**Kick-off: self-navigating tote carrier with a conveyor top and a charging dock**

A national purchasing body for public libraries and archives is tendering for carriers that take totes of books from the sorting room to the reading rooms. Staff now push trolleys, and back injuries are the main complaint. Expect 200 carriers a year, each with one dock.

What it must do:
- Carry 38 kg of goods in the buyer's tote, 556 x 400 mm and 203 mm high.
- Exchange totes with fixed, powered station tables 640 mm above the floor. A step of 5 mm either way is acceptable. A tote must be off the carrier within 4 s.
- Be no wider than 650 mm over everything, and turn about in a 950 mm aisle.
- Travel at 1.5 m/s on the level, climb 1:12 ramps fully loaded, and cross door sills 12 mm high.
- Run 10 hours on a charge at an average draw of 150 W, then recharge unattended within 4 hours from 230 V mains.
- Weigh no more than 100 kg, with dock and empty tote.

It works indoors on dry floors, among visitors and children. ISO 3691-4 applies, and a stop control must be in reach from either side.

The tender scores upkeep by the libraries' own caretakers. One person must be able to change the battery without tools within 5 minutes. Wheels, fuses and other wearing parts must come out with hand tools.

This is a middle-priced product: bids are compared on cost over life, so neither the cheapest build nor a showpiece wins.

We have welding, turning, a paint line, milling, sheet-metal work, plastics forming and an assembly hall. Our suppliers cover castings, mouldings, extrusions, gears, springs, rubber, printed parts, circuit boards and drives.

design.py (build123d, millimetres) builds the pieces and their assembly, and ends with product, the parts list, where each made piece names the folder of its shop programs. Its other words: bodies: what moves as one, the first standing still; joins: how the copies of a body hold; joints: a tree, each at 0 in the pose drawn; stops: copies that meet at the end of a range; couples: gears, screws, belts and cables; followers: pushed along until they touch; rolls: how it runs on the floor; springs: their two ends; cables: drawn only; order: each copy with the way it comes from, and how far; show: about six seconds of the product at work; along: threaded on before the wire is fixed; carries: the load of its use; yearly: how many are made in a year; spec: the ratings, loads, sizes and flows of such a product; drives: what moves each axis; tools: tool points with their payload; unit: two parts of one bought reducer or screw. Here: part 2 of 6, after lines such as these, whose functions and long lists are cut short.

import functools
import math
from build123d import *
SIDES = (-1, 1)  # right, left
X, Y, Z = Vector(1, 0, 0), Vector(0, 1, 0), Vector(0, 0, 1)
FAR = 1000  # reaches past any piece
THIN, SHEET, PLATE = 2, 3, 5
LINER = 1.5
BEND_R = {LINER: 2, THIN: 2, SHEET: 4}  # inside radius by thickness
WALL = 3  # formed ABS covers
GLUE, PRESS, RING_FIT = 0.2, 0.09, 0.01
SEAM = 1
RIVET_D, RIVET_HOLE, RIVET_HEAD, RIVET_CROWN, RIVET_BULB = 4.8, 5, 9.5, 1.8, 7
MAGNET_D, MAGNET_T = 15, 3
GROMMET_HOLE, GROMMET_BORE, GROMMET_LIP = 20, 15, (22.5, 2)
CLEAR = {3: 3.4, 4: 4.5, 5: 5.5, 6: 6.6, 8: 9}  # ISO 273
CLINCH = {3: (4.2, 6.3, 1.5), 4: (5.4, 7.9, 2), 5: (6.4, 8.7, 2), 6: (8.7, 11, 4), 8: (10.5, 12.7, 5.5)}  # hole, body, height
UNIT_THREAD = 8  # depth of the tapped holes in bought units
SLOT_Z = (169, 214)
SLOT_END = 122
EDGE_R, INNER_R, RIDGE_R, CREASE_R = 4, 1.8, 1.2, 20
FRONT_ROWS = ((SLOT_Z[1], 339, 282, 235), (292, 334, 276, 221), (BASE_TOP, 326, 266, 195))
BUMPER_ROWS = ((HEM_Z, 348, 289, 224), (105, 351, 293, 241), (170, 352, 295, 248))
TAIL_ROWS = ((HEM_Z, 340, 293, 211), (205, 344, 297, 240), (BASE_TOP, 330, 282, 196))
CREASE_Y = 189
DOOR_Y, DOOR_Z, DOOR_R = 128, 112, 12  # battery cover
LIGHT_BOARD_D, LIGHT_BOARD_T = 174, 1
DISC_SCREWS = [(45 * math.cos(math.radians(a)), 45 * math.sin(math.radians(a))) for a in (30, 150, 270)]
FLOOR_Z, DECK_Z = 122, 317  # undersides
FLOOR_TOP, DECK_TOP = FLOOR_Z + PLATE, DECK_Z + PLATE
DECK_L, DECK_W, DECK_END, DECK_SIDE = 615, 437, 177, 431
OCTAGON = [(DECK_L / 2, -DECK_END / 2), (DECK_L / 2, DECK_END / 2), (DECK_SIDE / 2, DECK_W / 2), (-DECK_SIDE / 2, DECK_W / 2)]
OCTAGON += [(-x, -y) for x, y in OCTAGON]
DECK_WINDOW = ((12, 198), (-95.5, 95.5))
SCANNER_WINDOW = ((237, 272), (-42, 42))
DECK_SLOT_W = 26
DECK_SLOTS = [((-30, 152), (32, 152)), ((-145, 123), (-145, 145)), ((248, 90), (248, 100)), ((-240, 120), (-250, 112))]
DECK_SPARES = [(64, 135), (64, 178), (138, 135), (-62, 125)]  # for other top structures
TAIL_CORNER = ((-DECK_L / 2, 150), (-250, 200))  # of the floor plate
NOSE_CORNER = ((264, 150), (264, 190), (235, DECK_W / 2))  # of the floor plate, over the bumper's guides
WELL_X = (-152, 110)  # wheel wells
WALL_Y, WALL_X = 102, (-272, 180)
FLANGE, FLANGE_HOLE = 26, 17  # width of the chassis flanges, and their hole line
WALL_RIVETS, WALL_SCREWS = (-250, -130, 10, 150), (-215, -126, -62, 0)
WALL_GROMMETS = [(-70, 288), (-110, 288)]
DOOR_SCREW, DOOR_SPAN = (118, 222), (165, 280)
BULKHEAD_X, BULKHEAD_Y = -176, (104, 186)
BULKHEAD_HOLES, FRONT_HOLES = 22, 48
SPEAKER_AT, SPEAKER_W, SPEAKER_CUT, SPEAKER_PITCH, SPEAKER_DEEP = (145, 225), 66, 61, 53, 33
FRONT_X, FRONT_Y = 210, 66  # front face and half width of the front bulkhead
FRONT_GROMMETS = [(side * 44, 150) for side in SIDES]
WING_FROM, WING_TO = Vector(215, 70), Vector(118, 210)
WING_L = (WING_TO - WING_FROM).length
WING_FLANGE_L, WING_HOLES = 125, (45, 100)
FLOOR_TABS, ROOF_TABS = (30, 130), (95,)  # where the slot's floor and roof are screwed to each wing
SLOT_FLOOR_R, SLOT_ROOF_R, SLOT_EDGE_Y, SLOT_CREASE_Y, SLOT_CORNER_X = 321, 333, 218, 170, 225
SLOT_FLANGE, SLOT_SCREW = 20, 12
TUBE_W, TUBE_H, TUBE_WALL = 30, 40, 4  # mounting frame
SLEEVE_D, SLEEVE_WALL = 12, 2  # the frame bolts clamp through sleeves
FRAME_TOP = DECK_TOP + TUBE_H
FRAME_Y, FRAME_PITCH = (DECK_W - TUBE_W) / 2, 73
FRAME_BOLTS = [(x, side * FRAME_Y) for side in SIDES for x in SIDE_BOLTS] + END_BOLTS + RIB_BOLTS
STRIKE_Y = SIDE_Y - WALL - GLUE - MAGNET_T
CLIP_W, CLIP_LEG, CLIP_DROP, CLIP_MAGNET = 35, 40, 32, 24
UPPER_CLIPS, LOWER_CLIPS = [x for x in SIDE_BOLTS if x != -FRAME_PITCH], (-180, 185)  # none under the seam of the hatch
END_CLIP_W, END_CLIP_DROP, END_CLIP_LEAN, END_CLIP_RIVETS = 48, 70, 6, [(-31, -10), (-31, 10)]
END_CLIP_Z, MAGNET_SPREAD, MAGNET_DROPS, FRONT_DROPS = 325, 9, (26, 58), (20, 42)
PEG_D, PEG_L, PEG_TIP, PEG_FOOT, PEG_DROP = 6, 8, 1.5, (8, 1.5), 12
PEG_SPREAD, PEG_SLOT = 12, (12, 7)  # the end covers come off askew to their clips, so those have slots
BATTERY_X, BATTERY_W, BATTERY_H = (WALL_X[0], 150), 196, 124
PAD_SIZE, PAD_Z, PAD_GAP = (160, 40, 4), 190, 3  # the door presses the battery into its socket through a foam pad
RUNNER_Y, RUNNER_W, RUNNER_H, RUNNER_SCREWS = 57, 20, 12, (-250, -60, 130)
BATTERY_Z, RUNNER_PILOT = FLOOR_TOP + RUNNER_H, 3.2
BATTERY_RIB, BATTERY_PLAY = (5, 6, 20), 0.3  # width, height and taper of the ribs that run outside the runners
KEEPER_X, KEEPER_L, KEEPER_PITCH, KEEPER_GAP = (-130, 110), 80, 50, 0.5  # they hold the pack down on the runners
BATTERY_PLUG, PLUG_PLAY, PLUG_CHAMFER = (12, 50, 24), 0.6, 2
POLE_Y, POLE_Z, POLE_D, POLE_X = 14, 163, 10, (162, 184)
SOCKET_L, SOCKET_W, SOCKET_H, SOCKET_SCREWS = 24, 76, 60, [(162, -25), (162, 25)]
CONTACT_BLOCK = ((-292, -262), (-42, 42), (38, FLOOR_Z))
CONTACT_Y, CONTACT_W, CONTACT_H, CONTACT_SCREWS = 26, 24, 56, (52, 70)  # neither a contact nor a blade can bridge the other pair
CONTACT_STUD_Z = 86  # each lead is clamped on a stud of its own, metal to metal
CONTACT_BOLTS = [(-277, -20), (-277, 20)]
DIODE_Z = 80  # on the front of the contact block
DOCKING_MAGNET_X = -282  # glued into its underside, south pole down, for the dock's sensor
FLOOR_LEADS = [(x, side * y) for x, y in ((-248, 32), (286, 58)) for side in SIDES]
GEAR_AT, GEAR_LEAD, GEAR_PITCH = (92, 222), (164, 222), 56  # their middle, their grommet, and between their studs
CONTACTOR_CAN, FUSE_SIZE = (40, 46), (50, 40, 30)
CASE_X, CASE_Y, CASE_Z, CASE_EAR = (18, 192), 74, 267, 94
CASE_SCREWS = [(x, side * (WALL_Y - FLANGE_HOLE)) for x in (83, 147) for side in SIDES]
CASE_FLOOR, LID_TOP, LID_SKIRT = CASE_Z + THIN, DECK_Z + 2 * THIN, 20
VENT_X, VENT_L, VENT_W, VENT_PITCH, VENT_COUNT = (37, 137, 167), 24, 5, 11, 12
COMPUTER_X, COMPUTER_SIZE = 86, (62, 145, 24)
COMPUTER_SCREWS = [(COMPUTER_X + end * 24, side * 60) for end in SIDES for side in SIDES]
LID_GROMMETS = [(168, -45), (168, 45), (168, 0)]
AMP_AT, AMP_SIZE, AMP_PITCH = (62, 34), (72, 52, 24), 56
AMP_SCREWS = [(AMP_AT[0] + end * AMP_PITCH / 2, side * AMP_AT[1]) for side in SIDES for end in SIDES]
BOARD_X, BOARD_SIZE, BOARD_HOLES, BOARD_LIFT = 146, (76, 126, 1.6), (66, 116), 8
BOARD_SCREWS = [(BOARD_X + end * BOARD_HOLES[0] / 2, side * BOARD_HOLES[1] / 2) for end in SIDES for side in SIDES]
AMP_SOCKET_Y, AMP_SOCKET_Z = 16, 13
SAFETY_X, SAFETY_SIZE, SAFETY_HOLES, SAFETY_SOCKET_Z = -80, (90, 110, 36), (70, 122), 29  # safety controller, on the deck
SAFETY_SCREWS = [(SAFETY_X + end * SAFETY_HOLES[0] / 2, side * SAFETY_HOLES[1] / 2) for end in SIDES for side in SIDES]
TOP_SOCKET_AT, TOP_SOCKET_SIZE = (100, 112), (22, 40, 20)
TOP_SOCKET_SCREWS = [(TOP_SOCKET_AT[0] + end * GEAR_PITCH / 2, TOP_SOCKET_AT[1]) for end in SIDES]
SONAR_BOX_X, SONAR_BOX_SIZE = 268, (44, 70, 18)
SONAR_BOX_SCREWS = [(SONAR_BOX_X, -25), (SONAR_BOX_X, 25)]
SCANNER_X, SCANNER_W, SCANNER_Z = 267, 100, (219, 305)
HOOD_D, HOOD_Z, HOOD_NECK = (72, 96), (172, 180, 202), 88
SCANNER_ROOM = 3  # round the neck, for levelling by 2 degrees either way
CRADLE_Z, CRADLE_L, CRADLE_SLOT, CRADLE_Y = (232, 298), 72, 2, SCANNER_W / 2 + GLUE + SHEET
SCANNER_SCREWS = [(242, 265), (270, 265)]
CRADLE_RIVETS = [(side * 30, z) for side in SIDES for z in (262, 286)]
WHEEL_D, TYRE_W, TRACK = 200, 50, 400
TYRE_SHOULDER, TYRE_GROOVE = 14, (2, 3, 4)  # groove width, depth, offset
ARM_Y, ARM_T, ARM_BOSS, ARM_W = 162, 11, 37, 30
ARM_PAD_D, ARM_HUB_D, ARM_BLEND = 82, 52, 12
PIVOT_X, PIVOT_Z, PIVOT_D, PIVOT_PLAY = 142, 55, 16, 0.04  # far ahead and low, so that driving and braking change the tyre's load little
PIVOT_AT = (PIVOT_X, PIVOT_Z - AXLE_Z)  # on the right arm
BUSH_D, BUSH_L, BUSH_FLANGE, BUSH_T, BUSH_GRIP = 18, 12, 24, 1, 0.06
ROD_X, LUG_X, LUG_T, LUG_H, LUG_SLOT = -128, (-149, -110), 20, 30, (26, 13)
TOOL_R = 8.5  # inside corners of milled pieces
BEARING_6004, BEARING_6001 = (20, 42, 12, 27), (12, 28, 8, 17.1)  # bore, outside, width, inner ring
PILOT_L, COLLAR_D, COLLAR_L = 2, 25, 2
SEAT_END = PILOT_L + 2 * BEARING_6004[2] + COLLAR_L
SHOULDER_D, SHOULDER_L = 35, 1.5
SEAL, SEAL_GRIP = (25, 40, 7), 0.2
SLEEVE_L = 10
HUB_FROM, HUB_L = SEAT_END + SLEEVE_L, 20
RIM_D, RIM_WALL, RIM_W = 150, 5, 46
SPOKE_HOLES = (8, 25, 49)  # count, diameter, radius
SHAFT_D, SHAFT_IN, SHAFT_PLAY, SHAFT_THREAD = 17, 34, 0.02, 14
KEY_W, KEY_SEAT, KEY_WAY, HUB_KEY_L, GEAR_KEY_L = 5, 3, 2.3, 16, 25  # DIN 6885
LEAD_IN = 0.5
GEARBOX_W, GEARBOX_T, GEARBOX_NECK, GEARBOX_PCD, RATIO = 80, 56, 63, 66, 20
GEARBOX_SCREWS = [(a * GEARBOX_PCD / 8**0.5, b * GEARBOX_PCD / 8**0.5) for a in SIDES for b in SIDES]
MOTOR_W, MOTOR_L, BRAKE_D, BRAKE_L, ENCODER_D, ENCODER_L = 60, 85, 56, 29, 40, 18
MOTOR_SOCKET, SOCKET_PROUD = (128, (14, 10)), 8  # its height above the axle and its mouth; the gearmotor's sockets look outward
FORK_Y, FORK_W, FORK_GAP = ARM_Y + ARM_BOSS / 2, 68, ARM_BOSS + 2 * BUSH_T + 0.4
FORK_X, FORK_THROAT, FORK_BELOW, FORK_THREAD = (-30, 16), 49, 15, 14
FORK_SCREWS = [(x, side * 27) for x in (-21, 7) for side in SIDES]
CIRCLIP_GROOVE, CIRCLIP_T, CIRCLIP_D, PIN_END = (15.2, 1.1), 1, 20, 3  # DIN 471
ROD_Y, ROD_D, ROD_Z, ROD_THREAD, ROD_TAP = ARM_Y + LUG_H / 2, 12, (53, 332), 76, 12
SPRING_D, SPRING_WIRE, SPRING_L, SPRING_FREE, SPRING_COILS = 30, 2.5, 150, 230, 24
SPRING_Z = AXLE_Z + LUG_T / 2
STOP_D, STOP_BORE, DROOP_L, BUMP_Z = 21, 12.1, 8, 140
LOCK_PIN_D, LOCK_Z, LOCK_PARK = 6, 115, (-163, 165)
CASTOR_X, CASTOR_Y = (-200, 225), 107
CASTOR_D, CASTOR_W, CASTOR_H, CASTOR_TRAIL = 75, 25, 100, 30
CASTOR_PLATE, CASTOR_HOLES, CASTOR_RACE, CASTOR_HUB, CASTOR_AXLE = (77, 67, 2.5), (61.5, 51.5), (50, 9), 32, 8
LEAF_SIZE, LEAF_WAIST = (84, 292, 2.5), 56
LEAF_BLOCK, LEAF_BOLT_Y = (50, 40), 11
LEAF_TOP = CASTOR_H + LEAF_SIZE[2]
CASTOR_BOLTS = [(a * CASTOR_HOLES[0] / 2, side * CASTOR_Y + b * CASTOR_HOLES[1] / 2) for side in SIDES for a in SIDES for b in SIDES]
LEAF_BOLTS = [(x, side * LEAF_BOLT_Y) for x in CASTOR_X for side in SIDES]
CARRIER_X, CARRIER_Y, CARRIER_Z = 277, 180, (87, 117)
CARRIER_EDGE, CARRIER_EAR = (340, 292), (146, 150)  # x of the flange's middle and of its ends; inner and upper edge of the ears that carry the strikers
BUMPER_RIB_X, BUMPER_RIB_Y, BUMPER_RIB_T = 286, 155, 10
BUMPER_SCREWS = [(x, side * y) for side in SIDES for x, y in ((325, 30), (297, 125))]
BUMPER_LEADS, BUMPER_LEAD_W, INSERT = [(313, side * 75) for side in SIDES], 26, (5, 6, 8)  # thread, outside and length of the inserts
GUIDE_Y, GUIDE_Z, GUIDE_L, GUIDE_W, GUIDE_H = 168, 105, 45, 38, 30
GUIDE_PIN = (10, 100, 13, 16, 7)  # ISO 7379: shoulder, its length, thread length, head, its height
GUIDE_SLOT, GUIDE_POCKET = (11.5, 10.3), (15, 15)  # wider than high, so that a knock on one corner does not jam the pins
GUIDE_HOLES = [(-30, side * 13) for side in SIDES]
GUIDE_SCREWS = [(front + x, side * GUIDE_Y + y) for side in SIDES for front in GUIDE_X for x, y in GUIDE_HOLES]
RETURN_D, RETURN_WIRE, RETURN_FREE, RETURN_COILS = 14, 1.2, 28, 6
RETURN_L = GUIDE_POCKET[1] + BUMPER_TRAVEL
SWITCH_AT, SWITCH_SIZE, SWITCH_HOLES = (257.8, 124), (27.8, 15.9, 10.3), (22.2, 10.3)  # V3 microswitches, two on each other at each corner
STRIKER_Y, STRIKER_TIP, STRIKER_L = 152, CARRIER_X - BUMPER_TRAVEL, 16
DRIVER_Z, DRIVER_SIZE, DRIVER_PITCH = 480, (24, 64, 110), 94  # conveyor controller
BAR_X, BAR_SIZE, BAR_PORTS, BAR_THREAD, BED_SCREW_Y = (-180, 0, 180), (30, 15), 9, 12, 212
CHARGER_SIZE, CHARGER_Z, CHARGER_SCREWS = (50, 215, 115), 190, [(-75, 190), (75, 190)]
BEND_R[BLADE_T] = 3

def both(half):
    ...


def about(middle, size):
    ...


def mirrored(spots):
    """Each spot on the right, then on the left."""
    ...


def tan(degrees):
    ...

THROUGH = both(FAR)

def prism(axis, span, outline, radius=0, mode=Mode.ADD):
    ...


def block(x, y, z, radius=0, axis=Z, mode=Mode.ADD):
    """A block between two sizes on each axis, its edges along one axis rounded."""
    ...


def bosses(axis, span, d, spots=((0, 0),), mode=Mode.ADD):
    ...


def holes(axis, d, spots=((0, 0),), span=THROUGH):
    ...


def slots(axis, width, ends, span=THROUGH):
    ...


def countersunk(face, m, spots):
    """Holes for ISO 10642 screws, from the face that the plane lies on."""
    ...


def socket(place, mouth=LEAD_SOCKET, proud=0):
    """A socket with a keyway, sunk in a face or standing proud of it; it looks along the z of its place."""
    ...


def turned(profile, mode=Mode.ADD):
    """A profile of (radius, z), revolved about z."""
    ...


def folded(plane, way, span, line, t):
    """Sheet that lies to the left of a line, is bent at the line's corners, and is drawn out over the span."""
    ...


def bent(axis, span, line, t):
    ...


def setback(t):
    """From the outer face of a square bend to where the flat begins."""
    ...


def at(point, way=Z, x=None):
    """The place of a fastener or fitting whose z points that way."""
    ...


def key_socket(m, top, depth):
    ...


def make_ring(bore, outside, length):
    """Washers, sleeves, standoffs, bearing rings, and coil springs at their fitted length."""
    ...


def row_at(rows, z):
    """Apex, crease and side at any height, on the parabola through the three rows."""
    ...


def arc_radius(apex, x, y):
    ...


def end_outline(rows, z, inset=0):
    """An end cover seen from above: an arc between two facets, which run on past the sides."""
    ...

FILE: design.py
def make_light_board():
    with BuildPart() as board:
        bosses(Z, (0, LIGHT_BOARD_T), LIGHT_BOARD_D)
        holes(Z, 3.2, DISC_SCREWS)
    return board.part


# Chassis

def wing_place(side):
    """x runs outward along the wing; its front face lies on y = 0."""
    return at((WING_FROM.X, side * WING_FROM.Y, 0), Z, Vector((WING_TO - WING_FROM).X, side * (WING_TO - WING_FROM).Y))


def wing_spot(side, along, ahead):
    point = (wing_place(side) * Pos(along, -side * ahead)).position
    return point.X, point.Y


def clip_place(rows, y, z, seat, lean, spread=MAGNET_SPREAD, gap=GLUE):
    """An end clip faces its cover across a magnet, at that y and z."""
    apex, crease, _ = row_at(rows, z)
    radius = arc_radius(apex, crease, CREASE_Y)
    sag = (spread + MAGNET_D / 2) ** 2 / (2 * radius)
    reach = radius - WALL - gap - MAGNET_T - sag - (seat + THIN - z) * tan(lean)
    return Pos(apex - radius, 0, seat) * Rot(0, 0, math.degrees(math.asin(y / radius))) * Pos(reach, 0, 0)


def spots_of(places, spots):
    return [tuple((place * Pos(*spot)).position)[:2] for place in places for spot in spots]


TAIL = Rot(0, 0, 180)
FRONT_CLIPS = [clip_place(FRONT_ROWS, side * DOOR_Y, END_CLIP_Z, FRAME_TOP, END_CLIP_LEAN, 0) for side in SIDES]
BAND_CLIPS = [TAIL * clip_place(TAIL_ROWS, -side * DOOR_Y, END_CLIP_Z, FRAME_TOP, END_CLIP_LEAN) for side in SIDES]
FOOT_CLIPS = [TAIL * clip_place(TAIL_ROWS, -side * DOOR_Y, FLOOR_TOP + CLIP_MAGNET, FLOOR_TOP + THIN, 0, gap=GLUE / 4) * Rot(180, 0, 0) for side in SIDES]
SIDE_CLIPS = [[at((x, side * STRIKE_Y, z), Z, Y * side) for side in SIDES for x in row] for z, row in ((FRAME_TOP, UPPER_CLIPS), (FLOOR_TOP, LOWER_CLIPS))]
FRAME_RIVETS, FOOT_RIVETS = spots_of(FRONT_CLIPS + BAND_CLIPS, END_CLIP_RIVETS), spots_of(FOOT_CLIPS, END_CLIP_RIVETS)
CLIP_BOLTS = mirrored([(x, FRAME_Y) for x in LOWER_CLIPS])
BULKHEAD_SPOTS = mirrored([(BULKHEAD_X - FLANGE_HOLE, SPEAKER_AT[0] + k * BULKHEAD_HOLES) for k in SIDES])
WING_SPOTS = [wing_spot(side, along, FLANGE_HOLE - SHEET) for side in SIDES for along in WING_HOLES]
FRONT_FOOT, FRONT_HEAD = mirrored([(FRONT_X - FLANGE_HOLE, FRONT_HOLES)]), mirrored([(FRONT_X - SHEET + FLANGE_HOLE, FRONT_HOLES)])
FLOOR_RIVETS = mirrored([(x, WALL_Y - FLANGE_HOLE) for x in WALL_RIVETS]) + BULKHEAD_SPOTS + WING_SPOTS + FRONT_FOOT
WALL_SPOTS = mirrored([(x, WALL_Y - FLANGE_HOLE) for x in WALL_SCREWS])
DECK_SCREWS = WALL_SPOTS + BULKHEAD_SPOTS + WING_SPOTS + FRONT_HEAD
FORK_SPOTS = mirrored([(PIVOT_X + x, FORK_Y + y) for x, y in FORK_SCREWS])
RUNNER_SPOTS = mirrored([(x, RUNNER_Y) for x in RUNNER_SCREWS])
SWITCH_SPOTS = [(k * SWITCH_HOLES[0] / 2, -k * SWITCH_HOLES[1] / 2) for k in SIDES]
SWITCHES = [at((SWITCH_AT[0], side * SWITCH_AT[1], FLOOR_TOP + (level + (side > 0)) * SWITCH_SIZE[2]), Z * -side, Y * side) for side in SIDES for level in (0, 1)]
SWITCH_SCREWS = spots_of(SWITCHES[::2], SWITCH_SPOTS)
SPEAKER_SCREWS = [(a * SPEAKER_PITCH / 2, SPEAKER_AT[1] + b * SPEAKER_PITCH / 2) for a in SIDES for b in SIDES]
STRIKER_SPOTS = [(side * STRIKER_Y, FLOOR_TOP + level * SWITCH_SIZE[2]) for side in SIDES for level in (0.5, 1.5)]
GEAR_STUDS = [(GEAR_AT[0], z) for z in about(GEAR_AT[1], GEAR_PITCH)]
DOOR_SCREWS = [(side * DOOR_SCREW[0], DOOR_SCREW[1]) for side in SIDES]
CONTACT_SPOTS = [(side * CONTACT_Y, z) for side in SIDES for z in CONTACT_SCREWS]
DIODE_SPOTS = [(side * GEAR_PITCH / 2, DIODE_Z) for side in SIDES]
SLOT_LEVELS = (SLOT_Z[0], SLOT_Z[1] + LINER)  # top faces of the slot's floor and roof
SLOT_SCREWS = [(along, z - SLOT_SCREW) for z, row in zip(SLOT_LEVELS, (FLOOR_TABS, ROOF_TABS)) for along in row]
KEEPER_Z = BATTERY_Z + BATTERY_H + KEEPER_GAP + RUNNER_H / 2
KEEPER_SCREWS = [(x + k * KEEPER_PITCH / 2, KEEPER_Z) for x in KEEPER_X for k in SIDES]


def make_floor_plate():
    with BuildPart() as floor:
        with BuildSketch() as outline:
            half = [OCTAGON[1], *NOSE_CORNER, OCTAGON[3], *TAIL_CORNER[::-1]]
            Polygon(*half, *[(x, -y) for x, y in half[::-1]], align=None)
            with Locations(*[(sum(WELL_X) / 2, side * (WALL_Y + DECK_W / 2)) for side in SIDES]):
                Rectangle(WELL_X[1] - WELL_X[0], DECK_W, mode=Mode.SUBTRACT)
            fillet(outline.vertices(), PLATE)
        extrude(amount=PLATE)
        holes(Z, RIVET_HOLE, FLOOR_RIVETS + FOOT_RIVETS)
        holes(Z, CLINCH[8][0], LEAF_BOLTS)
        holes(Z, CLEAR[6], CLIP_BOLTS + CONTACT_BOLTS + mirrored([LOCK_PARK]))
        holes(Z, CLEAR[5], SOCKET_SCREWS + SONAR_BOX_SCREWS)
        holes(Z, GROMMET_HOLE, FLOOR_LEADS)
        holes(Z, CLEAR[4], GUIDE_SCREWS + RUNNER_SPOTS)
        holes(Z, 3, SWITCH_SCREWS)
        countersunk(Plane.XY.offset(PLATE), 6, FORK_SPOTS)
    return floor.part


def make_deck():
    with BuildPart() as deck:
        prism(Z, (0, PLATE), OCTAGON, PLATE)
        block(*DECK_WINDOW, THROUGH, PLATE, mode=Mode.SUBTRACT)
        block(*SCANNER_WINDOW, THROUGH, SHEET, mode=Mode.SUBTRACT)
        slots(Z, DECK_SLOT_W, [[(x, side * y) for x, y in ends] for side in SIDES for ends in DECK_SLOTS])
        holes(Z, CLEAR[5], DECK_SCREWS + mirrored(DECK_SPARES))
        holes(Z, CLINCH[6][0], FRAME_BOLTS)
        holes(Z, 4, SAFETY_SCREWS + TOP_SOCKET_SCREWS)
        holes(Z, ROD_D + LEAD_IN, mirrored([(ROD_X, ROD_Y)]))
    return deck.part


def channel_line(width):
    """A channel between floor plate and deck: its back lies on 0, its flanges reach to width."""
    return [(width, DECK_Z), (0, DECK_Z), (0, FLOOR_TOP), (width, FLOOR_TOP)][:: 1 if width > 0 else -1]


LOW, HIGH = (0, SLOT_Z[0]), (SLOT_Z[1], FAR)  # reach only the lower or the upper flange


def make_right_wall():
    rear = WALL_X[0]
    with BuildPart() as wall:
        bent(X, (rear + setback(SHEET), WALL_X[1]), channel_line(FLANGE), SHEET)
        bent(Z, DOOR_SPAN, [(rear + FLANGE, SHEET), (rear, SHEET), (rear, -FLANGE)], SHEET)
        holes(Z, RIVET_HOLE, [(x, FLANGE_HOLE) for x in WALL_RIVETS], LOW)
        holes(Z, CLINCH[5][0], [(x, WALL_Y + y) for x, y in WALL_SPOTS + CASE_SCREWS if y < 0], HIGH)
        holes(X, CLINCH[5][0], [(WALL_Y - DOOR_SCREW[0], DOOR_SCREW[1])])
        holes(Y, GROMMET_HOLE, WALL_GROMMETS + [GEAR_LEAD])
        holes(Y, 4, GEAR_STUDS)
        holes(Y, CLEAR[4], KEEPER_SCREWS)
    return wall.part


def make_left_wall():
    with BuildPart() as wall:
        add(mirror(make_right_wall(), Plane.XZ, mode=Mode.PRIVATE))
    return wall.part


def make_rear_bulkhead():
    spots = [(-FLANGE_HOLE, k * BULKHEAD_HOLES) for k in SIDES]
    with BuildPart() as bulkhead:
        bent(Y, both((BULKHEAD_Y[1] - BULKHEAD_Y[0]) / 2), channel_line(-FLANGE), SHEET)
        holes(Z, RIVET_HOLE, spots, LOW)
        holes(Z, CLINCH[5][0], spots, HIGH)
        holes(X, SPEAKER_CUT, [(0, SPEAKER_AT[1])])
        holes(X, 3, SPEAKER_SCREWS)
    return bulkhead.part


def make_front_bulkhead():
    with BuildPart() as bulkhead:
        bent(Y, both(FRONT_Y), [(-FLANGE, FLOOR_TOP), (0, FLOOR_TOP), (0, DECK_Z - SHEET), (FLANGE - SHEET, DECK_Z - SHEET)], SHEET)
        holes(Z, RIVET_HOLE, [(x - FRONT_X, y) for x, y in FRONT_FOOT], LOW)
        holes(Z, CLINCH[5][0], [(x - FRONT_X, y) for x, y in FRONT_HEAD], HIGH)
        holes(X, RIVET_HOLE, CRADLE_RIVETS)
        holes(X, GROMMET_HOLE, FRONT_GROMMETS)
    return bulkhead.part


def make_right_wing():
    spots = [(along, FLANGE_HOLE - SHEET) for along in WING_HOLES]
    with BuildPart() as wing:
        bent(X, (0, WING_FLANGE_L), [(y - SHEET, z) for y, z in channel_line(FLANGE)], SHEET)
        block((0, WING_L), (-SHEET, 0), (FLOOR_TOP + setback(SHEET), DECK_Z - setback(SHEET)))
        holes(Z, RIVET_HOLE, spots, LOW)
        holes(Z, CLINCH[5][0], spots, HIGH)
        holes(Y, CLINCH[4][0], SLOT_SCREWS)
    return wing.part


def make_left_wing():
    with BuildPart() as wing:
        add(mirror(make_right_wing(), Plane.XZ, mode=Mode.PRIVATE))
    return wing.part


def slot_plate(radius, hood, tabs):
    """Floor or roof of the laser slot; its top lies on z = 0, and a flange is screwed to each wing from the front."""
    crease = math.sqrt(radius**2 - SLOT_CREASE_Y**2)
    root, tip = (wing_spot(1, along, setback(LINER)) for along in (0, WING_L))
    half = [(crease, SLOT_CREASE_Y), (SLOT_CORNER_X, SLOT_EDGE_Y), (SLOT_END + 2 * SHEET, SLOT_EDGE_Y), tip, root, (FRONT_X + SEAM, FRONT_Y)]
    with BuildPart() as plate:
        with BuildSketch():
            with BuildLine():
                Polyline(*half, *[(x, -y) for x, y in half[::-1]])
                ThreePointArc((crease, -SLOT_CREASE_Y), (radius, 0), half[0])
            make_face()
            if hood:
                with Locations((SCANNER_X, 0)):
                    Circle(hood / 2, mode=Mode.SUBTRACT)
                    Rectangle(FAR, hood, align=(Align.MAX, Align.CENTER), mode=Mode.SUBTRACT)
        extrude(amount=LINER, dir=-Z)
        for side in SIDES:
            wing = Plane(wing_place(side))
            section = Plane(wing.origin, wing.y_dir * -side, wing.x_dir * -side)
            folded(section, wing.x_dir, (SLOT_SCREW, WING_L - SLOT_SCREW), [(SLOT_FLANGE, 0), (0, 0), (0, -SLOT_FLANGE)], LINER)
            with Locations(*[wing.location * at((along, 0, -SLOT_SCREW), Y) for along in tabs]):
                Hole(CLEAR[4] / 2, SHEET)
    return plate.part


def make_slot_floor():
    return slot_plate(SLOT_FLOOR_R, 0, FLOOR_TABS)


def make_slot_roof():
    """With its two screws out it slides off forward, and the scanner after it."""
    return slot_plate(SLOT_ROOF_R, HOOD_NECK + 2 * SCANNER_ROOM, ROOF_TABS)


def tube_place(k):
    """x runs along the outer edge of the frame's k-th side, y inward; z = 0 is its middle."""
    a, b = Vector(OCTAGON[k]), Vector(OCTAGON[(k + 1) % 8])
    return at(a + Z * (DECK_TOP + TUBE_H / 2), Z, b - a)


def tube_cuts(k):
    """Length over the outer edge, and the mitre at each end."""
    before, edge, after = (Vector(OCTAGON[(k + i + 1) % 8]) - Vector(OCTAGON[(k + i) % 8]) for i in (-1, 0, 1))
    return edge.length, before.get_angle(edge) / 2, edge.get_angle(after) / 2


def tube_spots(k, spots):
    local = [(tube_place(k).inverse() * Pos(*spot)).position for spot in spots]
    return [(p.X, p.Y) for p in local if 0 < p.Y < TUBE_W and 0 < p.X < tube_cuts(k)[0]]


def frame_tube(k):
    length, start, end = tube_cuts(k)
    with BuildPart() as tube:
        prism(Z, both(TUBE_H / 2), [(0, 0), (length, 0), (length - TUBE_W * tan(end), TUBE_W), (TUBE_W * tan(start), TUBE_W)])
        block(THROUGH, (TUBE_WALL, TUBE_W - TUBE_WALL), both(TUBE_H / 2 - TUBE_WALL), mode=Mode.SUBTRACT)
        for d, spots in ((SLEEVE_D + GLUE, FRAME_BOLTS), (RIVET_HOLE, FRAME_RIVETS)):
            if tube_spots(k, spots):
                holes(Z, d, tube_spots(k, spots))
    return tube.part


def make_end_tube():
    return frame_tube(0)


def make_front_tube():
    return frame_tube(1)


def make_side_tube():
    return frame_tube(2)


def make_rear_tube():
    return frame_tube(3)


def make_frame_sleeve():
    return make_ring(SLEEVE_D - 2 * SLEEVE_WALL, SLEEVE_D, TUBE_H)


def cover_clip(width, drop, lean, hole, spots, slotted=True):
    """Its leg lies on z = 0, and the face that the magnets hold on looks along x."""
    with BuildPart() as clip:
        bent(Y, both(width / 2), [(drop * tan(lean), THIN - drop), (0, THIN), (-CLIP_LEG, THIN)], THIN)
        holes(Z, hole, spots)
        with BuildSketch(Plane((PEG_DROP * tan(lean), 0, THIN - PEG_DROP), Y, (1, 0, tan(lean)))):
            with GridLocations(2 * (PEG_SPREAD if slotted else MAGNET_SPREAD), 0, 2, 1):
                SlotOverall(*PEG_SLOT) if slotted else Circle(CLEAR[PEG_D] / 2)
        extrude(amount=SHEET, both=True, mode=Mode.SUBTRACT)
    return clip.part


def make_side_clip():
    return cover_clip(CLIP_W, CLIP_DROP, 0, CLEAR[6], [(FRAME_Y - STRIKE_Y, 0)], slotted=False)


def make_foot_clip():
    return cover_clip(END_CLIP_W, CLIP_DROP, 0, RIVET_HOLE, END_CLIP_RIVETS)


def make_end_clip():
    return cover_clip(END_CLIP_W, END_CLIP_DROP, END_CLIP_LEAN, RIVET_HOLE, END_CLIP_RIVETS)


def make_cover_peg():
    r, (foot, t) = PEG_D / 2, PEG_FOOT
    with BuildPart() as peg:
        turned([(0, 0), (foot / 2, 0), (foot / 2, t), (r, t), (r, PEG_L - PEG_TIP), (r - SEAM, PEG_L), (0, PEG_L)])
    return peg.part


def peg_on(clip, y, rows=None, lean=0):
    """A peg stands square on the inside of a flat cover, or of an end cover with those rows, and points into its hole in the clip."""
    hole = clip * Pos(PEG_DROP * tan(lean), y, THIN - PEG_DROP)
    if not rows:
        return hole * at((MAGNET_T, 0, 0), -X)
    x, _, z = spot = hole.position
    apex, crease, _ = row_at(rows, z)
    radius = arc_radius(apex, crease, CREASE_Y)
    ray = spot - Vector(math.copysign(1, x) * (apex - radius), 0, z)
    out = (ray.normalized() + Z * (apex - row_at(rows, z + 1)[0])).normalized()
    return at(spot + out * ((radius - WALL - ray.length) * out.dot(ray.normalized()) - GLUE / 2), -out, out.cross(Z))


def outward(clip):
    """Whether an end clip's y looks away from the vehicle's middle (1) or toward it (-1)."""
    return math.copysign(1, abs((clip * Pos(0, 1)).position.Y) - abs(clip.position.Y))


def end_pegs(clips, outer, rows, lean=END_CLIP_LEAN):
    return [peg_on(clip, outer * outward(clip) * PEG_SPREAD, rows, lean) for clip in clips]


def magnet_on(clip, y, drop, lean=0):
    return clip * at((drop * tan(lean), y, THIN - drop), (1, 0, tan(lean)))


def end_magnets(clips, outer, drops, lean=END_CLIP_LEAN):
    """On the outer half (1), the middle (0) or the inner half (-1) of each clip: the tail clips hold the rear cover and the battery cover side by side."""
    return [magnet_on(clip, outer * outward(clip) * MAGNET_SPREAD, drop, lean) for clip in clips for drop in drops]


# Battery and charging

def make_runner():
    with BuildPart() as runner:
        block(BATTERY_X, both(RUNNER_W / 2), (0, RUNNER_H))
        holes(Z, RUNNER_PILOT, [(x, 0) for x in RUNNER_SCREWS])
    return runner.part


def make_battery_keeper():
    """Its back lies on y = 0; its ends are bevelled to let the pack under."""
    with BuildPart() as keeper:
        prism(Y, (0, RUNNER_W), [(end * (KEEPER_L / 2 + k * RUNNER_H / 2), k * RUNNER_H / 2) for end, k in ((-1, -1), (1, -1), (1, 1), (-1, 1))])
        holes(Y, RUNNER_PILOT, [(x, 0) for x in both(KEEPER_PITCH / 2)])
    return keeper.part


def make_battery(grip=(110, 30, 90), lip=(8, 14), hollow=30):
    """It is drawn out by a recessed handle, whose lip the fingers hook behind."""
    rear, front = BATTERY_X[0] + PAD_GAP, BATTERY_X[1]
    (long, wide, high), (rib, deep, taper), (width, height, z) = BATTERY_PLUG, BATTERY_RIB, grip
    inner = RUNNER_Y + RUNNER_W / 2 + BATTERY_PLAY
    with BuildPart() as battery:
        block((rear, front), both(BATTERY_W / 2), (0, BATTERY_H), PLATE, X)
        block(about(rear, 2 * hollow), both(width / 2), about(z, height), PLATE, X, Mode.SUBTRACT)
        block((rear + lip[0], rear + hollow), both(width / 2), (z, z + height / 2 + lip[1]), PLATE, X, Mode.SUBTRACT)
        for side in SIDES:
            prism(Z, (-deep, 0), [(x, side * y) for x, y in ((rear, inner), (front - taper, inner), (front, inner + SHEET), (front, inner + rib), (rear, inner + rib))])
        block(about(front, 2 * long), both(wide / 2), about(POLE_Z - BATTERY_Z, high), SHEET, X)
        chamfer(battery.faces().sort_by(Axis.X)[-1].edges(), SEAM)
    return battery.part


def make_battery_socket(signal_z=48):
    """The mouth has more play than the pack's guides, so that it carries none of the pack's weight."""
    (long, wide, high), height = BATTERY_PLUG, POLE_Z - FLOOR_TOP
    with BuildPart() as housing:
        block((0, SOCKET_L), both(SOCKET_W / 2), (0, SOCKET_H), SHEET, X)
        block(both(long + LEAD_IN), both(wide / 2 + PLUG_PLAY), about(height, high + 2 * PLUG_PLAY), SHEET, X, Mode.SUBTRACT)
        chamfer(housing.faces().sort_by(Axis.X)[0].inner_wires().edges(), PLUG_CHAMFER)
        holes(Z, 5, [(x - BATTERY_X[1], y) for x, y in SOCKET_SCREWS], (0, 2 * PLATE))
        holes(X, POLE_D, [(side * POLE_Y, height) for side in SIDES])
        socket(at((SOCKET_L, 0, signal_z), X, Y))
    return housing.part


def make_socket_pole():
    with BuildPart() as pole:
        bosses(Z, (0, POLE_X[1] - POLE_X[0]), POLE_D)
    return pole.part


def make_battery_door():
    with BuildPart() as door:
        block(both(WALL_Y + FLANGE), DOOR_SPAN, (0, THIN), 2 * PLATE)
        holes(Z, CLEAR[5], DOOR_SCREWS)
    return door.part


def make_battery_pad():
    long, high, t = PAD_SIZE
    with BuildPart() as pad:
        block(both(long / 2), both(high / 2), (0, t), PLATE)
    return pad.part


def make_contact_block():
    x, y, z = CONTACT_BLOCK
    with BuildPart() as insulator:
        block(x, y, z)
        holes(Z, 6, CONTACT_BOLTS, (z[1] - SHAFT_THREAD - SHEET, z[1]))
        holes(X, 5, CONTACT_SPOTS, (x[0], x[0] + BAR_THREAD))
        holes(X, 4, DIODE_SPOTS, (x[1] - BAR_THREAD, x[1]))
        holes(Z, MAGNET_D + GLUE, [(DOCKING_MAGNET_X, 0)], (z[0], z[0] + MAGNET_T))
    return insulator.part


def make_charging_contact():
    """It wraps the block's lower rear edge, which is its origin, so that its round bend meets the dock's blade."""
    x, _, z = CONTACT_BLOCK
    clear = BEND_R[THIN]
    with BuildPart() as contact:
        bent(Y, both(CONTACT_W / 2), [(x[0] - x[1], -THIN - clear), (THIN, -THIN - clear), (THIN, CONTACT_H)], THIN)
        holes(X, CLEAR[5], [(0, height - z[0]) for height in CONTACT_SCREWS])
        holes(X, 5, [(0, CONTACT_STUD_Z - z[0])])
    return contact.part


def make_contactor():
    d, high = CONTACTOR_CAN
    with BuildPart() as contactor:
        mounting_foot()
        bosses(Z, (0, high), d)
    return contactor.part


def footed_unit(size):
    with BuildPart() as unit:
        mounting_foot()
        block(both(size[0] / 2), both(size[1] / 2), (0, size[2]), SHEET)
    return unit.part


def make_main_fuse():
    return footed_unit(FUSE_SIZE)


def make_charging_diode():
    return footed_unit((30, 40, 20))


def make_top_socket(mouth=(34, 12)):
    with BuildPart() as housing:
        add(footed_unit(TOP_SOCKET_SIZE))
        socket(at((0, 0, TOP_SOCKET_SIZE[2]), Z, Y), mouth)
    return housing.part


def mounting_foot(width=22):
    with BuildSketch() as foot:
        SlotCenterToCenter(GEAR_PITCH - width / 4, width, rotation=90)
    extrude(foot.sketch, SHEET)
    holes(Z, CLEAR[4], [(0, k * GEAR_PITCH / 2) for k in SIDES])


# Controller and sensors

def make_controller_case():
    half = [(CASE_EAR, DECK_Z), (CASE_Y, DECK_Z), (CASE_Y, CASE_Z)]
    with BuildPart() as case:
        bent(X, CASE_X, [*[(-y, z) for y, z in half], *half[::-1]], THIN)
        holes(Z, CLEAR[5], CASE_SCREWS)
        holes(Z, CLEAR[4], AMP_SCREWS)
        holes(Z, CLINCH[3][0], BOARD_SCREWS)
    return case.part


def make_controller_lid():
    vents = [(x, (k - (VENT_COUNT - 1) / 2) * VENT_PITCH) for x in VENT_X for k in range(VENT_COUNT)]
    vents = [spot for spot in vents if all(math.dist(spot, hole) > GROMMET_HOLE for hole in LID_GROMMETS)]
    reach = (VENT_L - VENT_W) / 2
    with BuildPart() as lid:
        bent(Y, both(CASE_Y - PLATE), [(CASE_X[1], LID_TOP - LID_SKIRT), (CASE_X[1], LID_TOP), (CASE_X[0], LID_TOP), (CASE_X[0], LID_TOP - LID_SKIRT)], THIN)
        block((CASE_X[0] + setback(THIN), CASE_X[1] - setback(THIN)), both(CASE_EAR), (LID_TOP - THIN, LID_TOP))
        slots(Z, VENT_W, [((x - reach, y), (x + reach, y)) for x, y in vents])
        holes(Z, CLEAR[5], CASE_SCREWS)
        holes(Z, CLEAR[4], COMPUTER_SCREWS)
        holes(Z, GROMMET_HOLE, LID_GROMMETS)
    return lid.part


def cased_unit(size, m, spots):
    """A bought unit that stands on z = 0 and is screwed on from below."""
    with BuildPart() as unit:
        block(both(size[0] / 2), both(size[1] / 2), (0, size[2]), SHEET)
        holes(Z, m, spots, (0, UNIT_THREAD))
    return unit.part


AMP_HOLES = [(k * AMP_PITCH / 2, 0) for k in SIDES]
COMPUTER_HOLES = [(x - COMPUTER_X, y) for x, y in COMPUTER_SCREWS]
SONAR_BOX_HOLES = [(0, y) for _, y in SONAR_BOX_SCREWS]
DRIVER_HOLES = [(k * DRIVER_PITCH / 2, 0) for k in SIDES]
CHARGER_HOLES = [(y, 0) for y, _ in CHARGER_SCREWS]

def make_amplifier(fins=5, power=(14, 10), signal=(52, 7)):
    with BuildPart() as amplifier:
        add(cased_unit(AMP_SIZE, 4, AMP_HOLES))
        with Locations((0, 0, AMP_SIZE[2])), GridLocations(0, AMP_SIZE[1] / (fins + 1), 1, fins):
            Box(AMP_SIZE[0], PLATE, 2 * PLATE, mode=Mode.SUBTRACT)
        for end in SIDES:
            for y in both(AMP_SOCKET_Y):
                socket(at((end * AMP_SIZE[0] / 2, y, AMP_SOCKET_Z), X * end, Y * end), power)
        socket(Pos(0, 0, AMP_SIZE[2]), signal, PLATE)
    return amplifier.part


def make_computer(row=(130, 8)):
    with BuildPart() as computer:
        add(cased_unit(COMPUTER_SIZE, 4, COMPUTER_HOLES))
        for end in SIDES:
            socket(at((end * COMPUTER_SIZE[0] / 2, 0, 2 * COMPUTER_SIZE[2] / 3), X * end, Y * end), row)
    return computer.part


def make_safety_controller(row=(102, 8)):
    long, wide, high = SAFETY_SIZE
    with BuildPart() as controller:
        block(both(long / 2), both(SAFETY_HOLES[1] / 2 + PLATE), (0, SHEET), SHEET)
        block(both(long / 2), both(wide / 2), (SHEET, high), SHEET)
        holes(Z, CLEAR[4], [(x - SAFETY_X, y) for x, y in SAFETY_SCREWS])
        socket(at((long / 2, 0, SAFETY_SOCKET_Z), X, Y), row)
        socket(at((0, wide / 2, SAFETY_SOCKET_Z), Y, -X))
    return controller.part


def make_sonar_module(row=(60, 8)):
    with BuildPart() as module:
        add(cased_unit(SONAR_BOX_SIZE, 5, SONAR_BOX_HOLES))
        for x in both(SONAR_BOX_SIZE[0] / 4):
            socket(at((x, 0, SONAR_BOX_SIZE[2]), Z, Y), row)
    return module.part


def make_power_board():
    with BuildPart() as board:
        block(both(BOARD_SIZE[0] / 2), both(BOARD_SIZE[1] / 2), (0, BOARD_SIZE[2]), SHEET)
        with GridLocations(*BOARD_HOLES, 2, 2):
            Hole(3.2 / 2)
    return board.part


def make_scanner(plug=((-25, 4), (-36, 36), 9), row=(40, 8)):
    small, large = HOOD_D[0] / 2, HOOD_D[1] / 2
    with BuildPart() as scanner:
        block(both(SCANNER_W / 2), both(SCANNER_W / 2), SCANNER_Z, 2 * PLATE)
        turned([(0, HOOD_Z[0]), (large, HOOD_Z[0]), (large, HOOD_Z[1]), (small, HOOD_Z[2]), (small, HOOD_Z[2] + PLATE), (HOOD_NECK / 2, SLOT_Z[1]), (HOOD_NECK / 2, SCANNER_Z[0]), (0, SCANNER_Z[0])])
        block(plug[0], plug[1], (SCANNER_Z[1], SCANNER_Z[1] + plug[2]), SHEET)
        socket(at((sum(plug[0]) / 2, 0, SCANNER_Z[1] + plug[2]), Z, Y), row)
        for side in SIDES:
            holes(Y, 5, [(x - SCANNER_X, z) for x, z in SCANNER_SCREWS], about(side * SCANNER_W / 2, 4 * PLATE))
    return scanner.part


def make_scanner_cradle():
    """The front screws run in slots, so that the scan plane can be levelled."""
    pivot, (x, z) = [(x - FRONT_X, z) for x, z in SCANNER_SCREWS]
    with BuildPart() as cradle:
        bent(Z, CRADLE_Z, [(CRADLE_L, CRADLE_Y), (0, CRADLE_Y), (0, -CRADLE_Y), (CRADLE_L, -CRADLE_Y)], SHEET)
        holes(X, RIVET_HOLE, CRADLE_RIVETS)
        holes(Y, CLEAR[5], [pivot])
        slots(Y, CLEAR[5], [((x, z - CRADLE_SLOT / 2), (x, z + CRADLE_SLOT / 2))])
    return cradle.part


def make_speaker(magnet=45, basket=19):
    r = SPEAKER_CUT / 2 - LEAD_IN
    with BuildPart() as speaker:
        block(both(SPEAKER_W / 2), both(SPEAKER_W / 2), (0, SHEET), PLATE)
        turned([(0, 0), (r, 0), (magnet / 3, -basket), (magnet / 2, -basket), (magnet / 2, -SPEAKER_DEEP), (0, -SPEAKER_DEEP)])
        turned([(0, SHEET), (r - THIN, SHEET), (magnet / 5, SHEET - basket), (0, 2 * SHEET - basket)], Mode.SUBTRACT)
        with GridLocations(SPEAKER_PITCH, SPEAKER_PITCH, 2, 2):
            Hole(CLEAR[3] / 2)
    return speaker.part


# Drive modules: z runs outward along the axle, from the arm's inner face

def make_swing_arm():
    """The right one."""
    seat = (BEARING_6004[1] - RING_FIT) / 2
    with BuildPart() as arm:
        with BuildSketch() as outline:
            Circle(ARM_PAD_D / 2)
            SlotCenterPoint(Vector(PIVOT_AT) / 2, PIVOT_AT, ARM_W)
            with Locations((LUG_X[0] / 2, 0)):
                RectangleRounded(-LUG_X[0], LUG_T, THIN)
            fillet([v for v in outline.vertices() if abs(Vector(v).length - ARM_PAD_D / 2) < GLUE and v.Y], ARM_BLEND)
        extrude(amount=ARM_T)
        bosses(Z, (0, ARM_BOSS), ARM_HUB_D)
        bosses(Z, (0, ARM_BOSS), ARM_W, [PIVOT_AT])
        block(LUG_X, both(LUG_T / 2), (0, LUG_H), THIN)
        turned([(0, 0), (seat + LEAD_IN, 0), (seat, LEAD_IN), (seat, SEAT_END), (SHOULDER_D / 2, SEAT_END), (SHOULDER_D / 2, SEAT_END + SHOULDER_L),
                (SEAL[1] / 2, SEAT_END + SHOULDER_L), (SEAL[1] / 2, ARM_BOSS - LEAD_IN), (SEAL[1] / 2 + LEAD_IN, ARM_BOSS), (0, ARM_BOSS)], Mode.SUBTRACT)
        holes(Z, BUSH_D, [PIVOT_AT])
        chamfer(arm.edges().filter_by(GeomType.CIRCLE).filter_by(lambda e: abs(e.radius - BUSH_D / 2) < GLUE), LEAD_IN)
        holes(Z, CLEAR[6], GEARBOX_SCREWS)
        slots(Y, LUG_SLOT[1], [[(x, LUG_H / 2) for x in about(sum(LUG_X) / 2, LUG_SLOT[0] - LUG_SLOT[1])]])
    return arm.part


def make_left_swing_arm():
    with BuildPart() as arm:
        add(mirror(make_swing_arm(), Plane.XZ, mode=Mode.PRIVATE))
    return arm.part


def make_pivot_fork():
    with BuildPart() as fork:
        block(FORK_X, both(FORK_W / 2), (-FORK_BELOW, FLOOR_Z - PIVOT_Z))
        block(THROUGH, both(FORK_GAP / 2), (-FAR, FORK_THROAT), TOOL_R, X, Mode.SUBTRACT)
        holes(Y, PIVOT_D)
        chamfer(fork.edges().filter_by(GeomType.CIRCLE).filter_by(lambda e: abs(e.radius - PIVOT_D / 2) < GLUE and abs(e.arc_center.Y) > FORK_GAP / 2 + 1), LEAD_IN)
        holes(Z, 6, FORK_SCREWS, (FLOOR_Z - PIVOT_Z - FORK_THREAD, FAR))
    return fork.part


PIN_HALF = FORK_W / 2 + CIRCLIP_GROOVE[1] + PIN_END


def make_pivot_pin():
    r, groove = (PIVOT_D - PIVOT_PLAY) / 2, CIRCLIP_GROOVE[0] / 2
    half = [(r, FORK_W / 2), (groove, FORK_W / 2), (groove, PIN_HALF - PIN_END), (r, PIN_HALF - PIN_END), (r, PIN_HALF - LEAD_IN), (r - LEAD_IN, PIN_HALF), (0, PIN_HALF)]
    with BuildPart() as pin:
        turned([*[(radius, -z) for radius, z in half[::-1]], *half])
    return pin.part


SHAFT_END = HUB_FROM + HUB_L - LEAD_IN
COLLAR_Z = about((PILOT_L + SEAT_END) / 2, COLLAR_L)
KEYS = ((-SHAFT_IN / 2, GEAR_KEY_L), (SHAFT_END - HUB_L / 2, HUB_KEY_L))  # middle and length


def shaft_profile():
    r, journal, c = (SHAFT_D - SHAFT_PLAY) / 2, (BEARING_6004[0] + RING_FIT) / 2, LEAD_IN
    return [(r - c, -SHAFT_IN), (r, c - SHAFT_IN), (r, PILOT_L), (journal - c, PILOT_L), (journal, PILOT_L + c), (journal, COLLAR_Z[0]), (COLLAR_D / 2, COLLAR_Z[0]),
            (COLLAR_D / 2, COLLAR_Z[1]), (journal, COLLAR_Z[1]), (journal, SHAFT_END - HUB_L - c), (journal - c, SHAFT_END - HUB_L), (r, SHAFT_END - HUB_L), (r, SHAFT_END - c), (r - c, SHAFT_END)]


def make_wheel_shaft():
    with BuildPart() as shaft:
        turned([(0, -SHAFT_IN), *shaft_profile(), (0, SHAFT_END)])
        slots(Y, KEY_W, [[(0, z + k * (length - KEY_W) / 2) for k in SIDES] for z, length in KEYS], (SHAFT_D / 2 - KEY_SEAT, FAR))
        holes(Z, 6, span=(SHAFT_END - SHAFT_THREAD, FAR))
    return shaft.part


SLEEVE_BORE = BEARING_6004[0] + 2 * SHAFT_PLAY


def make_seal_sleeve():
    bore, r = SLEEVE_BORE / 2, SEAL[0] / 2
    with BuildPart() as sleeve:
        turned([(bore, 0), (r - LEAD_IN, 0), (r, 2 * LEAD_IN), (r, SLEEVE_L), (bore, SLEEVE_L)])
    return sleeve.part


def keyed_bore():
    holes(Z, SHAFT_D)
    block(both(KEY_W / 2), (0, SHAFT_D / 2 + KEY_WAY), THROUGH, mode=Mode.SUBTRACT)


WHEEL_MID = TRACK / 2 - ARM_Y
RIM_Z = about(WHEEL_MID, RIM_W)


def make_wheel_hub():
    r, inner, c, end = RIM_D / 2, RIM_D / 2 - RIM_WALL, LEAD_IN, HUB_FROM + HUB_L
    count, d, radius = SPOKE_HOLES
    with BuildPart() as hub:
        turned([(SHAFT_D / 2, HUB_FROM + c), (SHAFT_D / 2 + c, HUB_FROM), (inner, HUB_FROM), (inner, RIM_Z[0]), (r - c, RIM_Z[0]), (r, RIM_Z[0] + c),
                (r, RIM_Z[1] - c), (r - c, RIM_Z[1]), (inner, RIM_Z[1]), (inner, end), (SHAFT_D / 2, end)])
        keyed_bore()
        with PolarLocations(radius, count):
            Hole(d / 2)
    return hub.part


def make_tyre():
    width, depth, apart = TYRE_GROOVE
    with BuildPart() as tyre:
        with BuildSketch(Plane.XZ) as section:
            with Locations((WHEEL_D / 2, WHEEL_MID)):
                Rectangle((WHEEL_D - RIM_D - GLUE) / 2, TYRE_W, align=(Align.MAX, Align.CENTER))
            fillet(section.vertices().group_by(Axis.X)[-1], TYRE_SHOULDER)
            with Locations(*[(WHEEL_D / 2, WHEEL_MID + k * apart) for k in SIDES]):
                Rectangle(2 * depth, width, mode=Mode.SUBTRACT)
        revolve(axis=Axis.Z)
    return tyre.part


# The gearmotor stands upright about the middle of its output, which faces -y
GEAR_ROOM, GEAR_HUB, PINION, ROTOR_D, MOTOR_SHAFT, AIR = (56, 40), 30, (22, 16, 28), 36, 10, 0.2
MOTOR_TOP = GEARBOX_NECK + MOTOR_L
BRAKE_TOP = MOTOR_TOP + BRAKE_L
BRAKE_DISC, CODE_DISC = (42, 5), (30, 2)
MOTOR_SOCKETS = [at((0, -wide / 2, z), -Y, X) for wide, z in ((MOTOR_W, MOTOR_SOCKET[0]), (BRAKE_D, MOTOR_TOP + BRAKE_L / 2), (ENCODER_D, BRAKE_TOP + ENCODER_L / 2))]


def make_gearbox_case():
    face = -GEARBOX_T / 2
    with BuildPart() as case:
        block(both(GEARBOX_W / 2), both(GEARBOX_T / 2), both(GEARBOX_W / 2), 2 * PLATE, Y)
        block(both(MOTOR_W / 2), both(GEARBOX_T / 2), (0, GEARBOX_NECK), PLATE)
        bosses(Y, (face - PILOT_L, face), BEARING_6004[1] - 2 * SHAFT_PLAY)
        holes(Y, SHOULDER_D, span=(-FAR, face))
        holes(Y, GEAR_HUB + AIR)
        holes(Y, GEAR_ROOM[0], span=both(GEAR_ROOM[1] / 2))
        holes(Z, PINION[0] + AIR, span=(0, GEARBOX_NECK))
        holes(Y, 6, GEARBOX_SCREWS, (face, face + BAR_THREAD))
    return case.part


def make_gearbox_output():
    crown = -GEARBOX_T / 2 - PINION[0] / 2 - LEAD_IN
    with BuildPart() as output:
        bosses(Z, (-GEARBOX_T, 0), GEAR_HUB)
        bosses(Z, (-(GEARBOX_T + GEAR_ROOM[1]) / 2 + AIR, crown), GEAR_ROOM[0] - THIN)
        keyed_bore()
    return output.part


def make_gearbox_pinion():
    d, low, high = PINION
    with BuildPart() as pinion:
        turned([(0, low), (d / 3, low), (d / 2, high), (d / 2, GEARBOX_NECK - AIR), (MOTOR_SHAFT / 2, GEARBOX_NECK - AIR), (MOTOR_SHAFT / 2, high + d / 2), (0, high + d / 2)])
    return pinion.part


def make_motor_stator():
    with BuildPart() as stator:
        block(both(MOTOR_W / 2), both(MOTOR_W / 2), (GEARBOX_NECK, MOTOR_TOP), 2 * PLATE)
        socket(MOTOR_SOCKETS[0], MOTOR_SOCKET[1], SOCKET_PROUD)
        holes(Z, MOTOR_SHAFT + AIR)
        holes(Z, ROTOR_D + 2 * LEAD_IN, span=(GEARBOX_NECK + 2 * PLATE, MOTOR_TOP - 2 * PLATE))
    return stator.part


def make_motor_rotor():
    with BuildPart() as rotor:
        bosses(Z, (PINION[2] + PINION[0] / 2, BRAKE_TOP + ENCODER_L / 2), MOTOR_SHAFT)
        bosses(Z, (GEARBOX_NECK + 2 * PLATE + AIR, MOTOR_TOP - 2 * PLATE - AIR), ROTOR_D)
    return rotor.part


def make_brake_body():
    with BuildPart() as body:
        bosses(Z, (MOTOR_TOP, BRAKE_TOP), BRAKE_D)
        socket(MOTOR_SOCKETS[1], proud=SOCKET_PROUD)
        holes(Z, BRAKE_DISC[0] + THIN, span=(MOTOR_TOP, MOTOR_TOP + BRAKE_DISC[1] + 2 * AIR))
        holes(Z, MOTOR_SHAFT + PLATE)
    return body.part


def make_encoder_case():
    with BuildPart() as case:
        bosses(Z, (BRAKE_TOP, BRAKE_TOP + ENCODER_L), ENCODER_D)
        socket(MOTOR_SOCKETS[2], proud=SOCKET_PROUD)
        holes(Z, CODE_DISC[0] + THIN, span=(BRAKE_TOP, BRAKE_TOP + ENCODER_L - PLATE))
    return case.part


def make_spring_rod():
    r, c, (low, high) = ROD_D / 2, 2 * LEAD_IN, ROD_Z
    with BuildPart() as rod:
        turned([(0, low), (r - c, low), (r, low + c), (r, high - c), (r - c, high), (0, high)])
        holes(Z, 6, span=(low, low + ROD_TAP))
        holes(Y, LOCK_PIN_D + GLUE, [(0, LOCK_Z)])
    return rod.part


def make_wheel_spring():
    return make_ring(SPRING_D - 2 * SPRING_WIRE, SPRING_D, SPRING_L)


def make_bump_stop():
    return make_ring(STOP_BORE, STOP_D, SPRING_Z + SPRING_L - BUMP_Z)


def make_droop_stop():
    return make_ring(STOP_BORE, STOP_D, DROOP_L)


def make_transit_pin(length=27, head=(10, 8), ring=(25, 1.5)):
    with BuildPart() as pin:
        bosses(Z, (-length, 0), LOCK_PIN_D)
        bosses(Z, (0, head[1]), head[0])
        with Locations(at((0, 0, (head[1] + ring[0]) / 2), X)):
            Torus((ring[0] - ring[1]) / 2, ring[1] / 2)
    return pin.part


# Castors: the plate's top lies on z = 0, and the wheel trails at -x
CASTOR_AXLE_AT = (-CASTOR_TRAIL, CASTOR_D / 2 - CASTOR_H)
CASTOR_CROWN = -CASTOR_PLATE[2] - CASTOR_RACE[1]


def make_castor_plate():
    length, width, t = CASTOR_PLATE
    race, pin, under = CASTOR_RACE[0] / 2, CASTOR_AXLE / 2 + 1, CASTOR_CROWN - t - AIR
    with BuildPart() as plate:
        block(both(length / 2), both(width / 2), (-t, 0), 2 * t)
        with GridLocations(*CASTOR_HOLES, 2, 2):
            Hole((8 + AIR) / 2)
        turned([(0, -t), (0.7 * race, -t), (0.9 * race, CASTOR_CROWN / 2 - 1), (pin, CASTOR_CROWN / 2 - 1), (pin, under), (pin + t, under), (pin, under - t), (0, under - t)])
    return plate.part


def make_castor_fork():
    t, (race, height) = CASTOR_PLATE[2], CASTOR_RACE
    with BuildPart() as fork:
        with BuildSketch(Plane.XZ):
            Polygon((race / 2, CASTOR_CROWN), (-race / 2, CASTOR_CROWN), (-CASTOR_TRAIL - CASTOR_AXLE, CASTOR_AXLE_AT[1]), (CASTOR_AXLE - CASTOR_TRAIL, CASTOR_AXLE_AT[1] - CASTOR_AXLE / 2), (race / 2, CASTOR_CROWN - height), align=None)
            with Locations(CASTOR_AXLE_AT):
                Circle(1.3 * CASTOR_AXLE)
        extrude(amount=CASTOR_HUB / 2 + t, both=True)
        block(THROUGH, both(CASTOR_HUB / 2), (-FAR, CASTOR_CROWN - t), t, X, Mode.SUBTRACT)
        bosses(Z, (CASTOR_CROWN, CASTOR_CROWN / 2 - 1 - AIR), race)
        holes(Z, CASTOR_AXLE + 2 + AIR, span=(CASTOR_CROWN - t, 0))
        bosses(Y, both(CASTOR_HUB / 2 + t + CASTOR_AXLE / 2), CASTOR_AXLE, [CASTOR_AXLE_AT])
    return fork.part


def make_castor_wheel():
    with BuildPart() as wheel:
        bosses(Y, both(CASTOR_W / 2), CASTOR_D, [CASTOR_AXLE_AT])
        fillet(wheel.edges().filter_by(GeomType.CIRCLE), EDGE_R)
        for side in SIDES:
            holes(Y, 2 * CASTOR_D / 3, [CASTOR_AXLE_AT], about(side * CASTOR_W / 2, CASTOR_W / 2))
        bosses(Y, both(CASTOR_HUB / 2 - AIR), 2 * CASTOR_AXLE + THIN, [CASTOR_AXLE_AT])
        holes(Y, CASTOR_AXLE + AIR, [CASTOR_AXLE_AT])
    return wheel.part


def make_castor_leaf():
    wide, long, t = LEAF_SIZE
    quarter = [(LEAF_WAIST / 2, LEAF_BLOCK[1] / 2 + PLATE), (wide / 2, 2 * CASTOR_Y - long / 2), (wide / 2, long / 2)]
    half = quarter + [(-x, y) for x, y in quarter[::-1]]
    with BuildPart() as leaf:
        prism(Z, (0, t), half + [(-x, -y) for x, y in half], 2 * t)
        holes(Z, CLEAR[8], CASTOR_BOLTS + mirrored([(0, LEAF_BOLT_Y)]))
    return leaf.part


def make_leaf_block():
    with BuildPart() as spacer:
        block(both(LEAF_BLOCK[0] / 2), both(LEAF_BLOCK[1] / 2), (0, FLOOR_Z - LEAF_TOP))
        holes(Z, CLEAR[8], mirrored([(0, LEAF_BOLT_Y)]))
    return spacer.part


# Bumper carrier

def make_bumper_rib():
    """It is bonded into the shell along its whole arc with methacrylate, and screwed onto the carrier."""
    with BuildPart() as rib:
        extrude(end_outline(BUMPER_ROWS, CARRIER_Z[0] + SHEET, WALL + GLUE), BUMPER_RIB_T, dir=Z)
        block((BUMPER_RIB_X, FAR), both(BUMPER_RIB_Y), THROUGH, mode=Mode.INTERSECT)
        slots(Z, BUMPER_LEAD_W, [((0, y), (x, y)) for x, y in BUMPER_LEADS])
        holes(Z, INSERT[1], BUMPER_SCREWS)
    return rib.part


def make_bumper_carrier():
    (apex, end), (ear, top) = CARRIER_EDGE, CARRIER_EAR
    radius = arc_radius(apex, end, CARRIER_Y)
    with BuildPart() as carrier:
        bent(Y, both(CARRIER_Y), [(CARRIER_X, top), (CARRIER_X, CARRIER_Z[0]), (apex + SEAM, CARRIER_Z[0])], SHEET)
        bosses(Z, THROUGH, 2 * radius, [(apex - radius, 0)], Mode.INTERSECT)
        block(THROUGH, both(ear), (CARRIER_Z[1], FAR), SHEET, X, Mode.SUBTRACT)
        holes(X, 8 + GLUE, [(side * GUIDE_Y, GUIDE_Z) for side in SIDES])
        holes(X, 4, STRIKER_SPOTS)
        holes(Z, CLEAR[5], BUMPER_SCREWS)
        holes(Z, GROMMET_HOLE, BUMPER_LEADS)
    return carrier.part


def make_guide_block():
    """The origin lies on the pin's axis, in the front face. The front block's pocket seats the spring."""
    top = FLOOR_Z - GUIDE_Z
    with BuildPart() as guide:
        block((-GUIDE_L, 0), both(GUIDE_W / 2), (top - GUIDE_H, top))
        slots(X, GUIDE_SLOT[1], [[(y, 0) for y in both((GUIDE_SLOT[0] - GUIDE_SLOT[1]) / 2)]])
        holes(X, GUIDE_POCKET[0], span=(-GUIDE_POCKET[1], 0))
        holes(Z, 4, GUIDE_HOLES, (top - SHAFT_THREAD, FAR))
    return guide.part


def make_guide_pin():
    d, length, thread, head, height = GUIDE_PIN
    with BuildPart() as pin:
        turned([(0, -thread), (8 / 2, -thread), (8 / 2, 0), (d / 2, 0), (d / 2, length), (head / 2, length), (head / 2, length + height), (0, length + height)])
        key_socket(8, length + height, height / 2)
    return pin.part


def make_return_spring():
    return make_ring(RETURN_D - 2 * RETURN_WIRE, RETURN_D, RETURN_L)
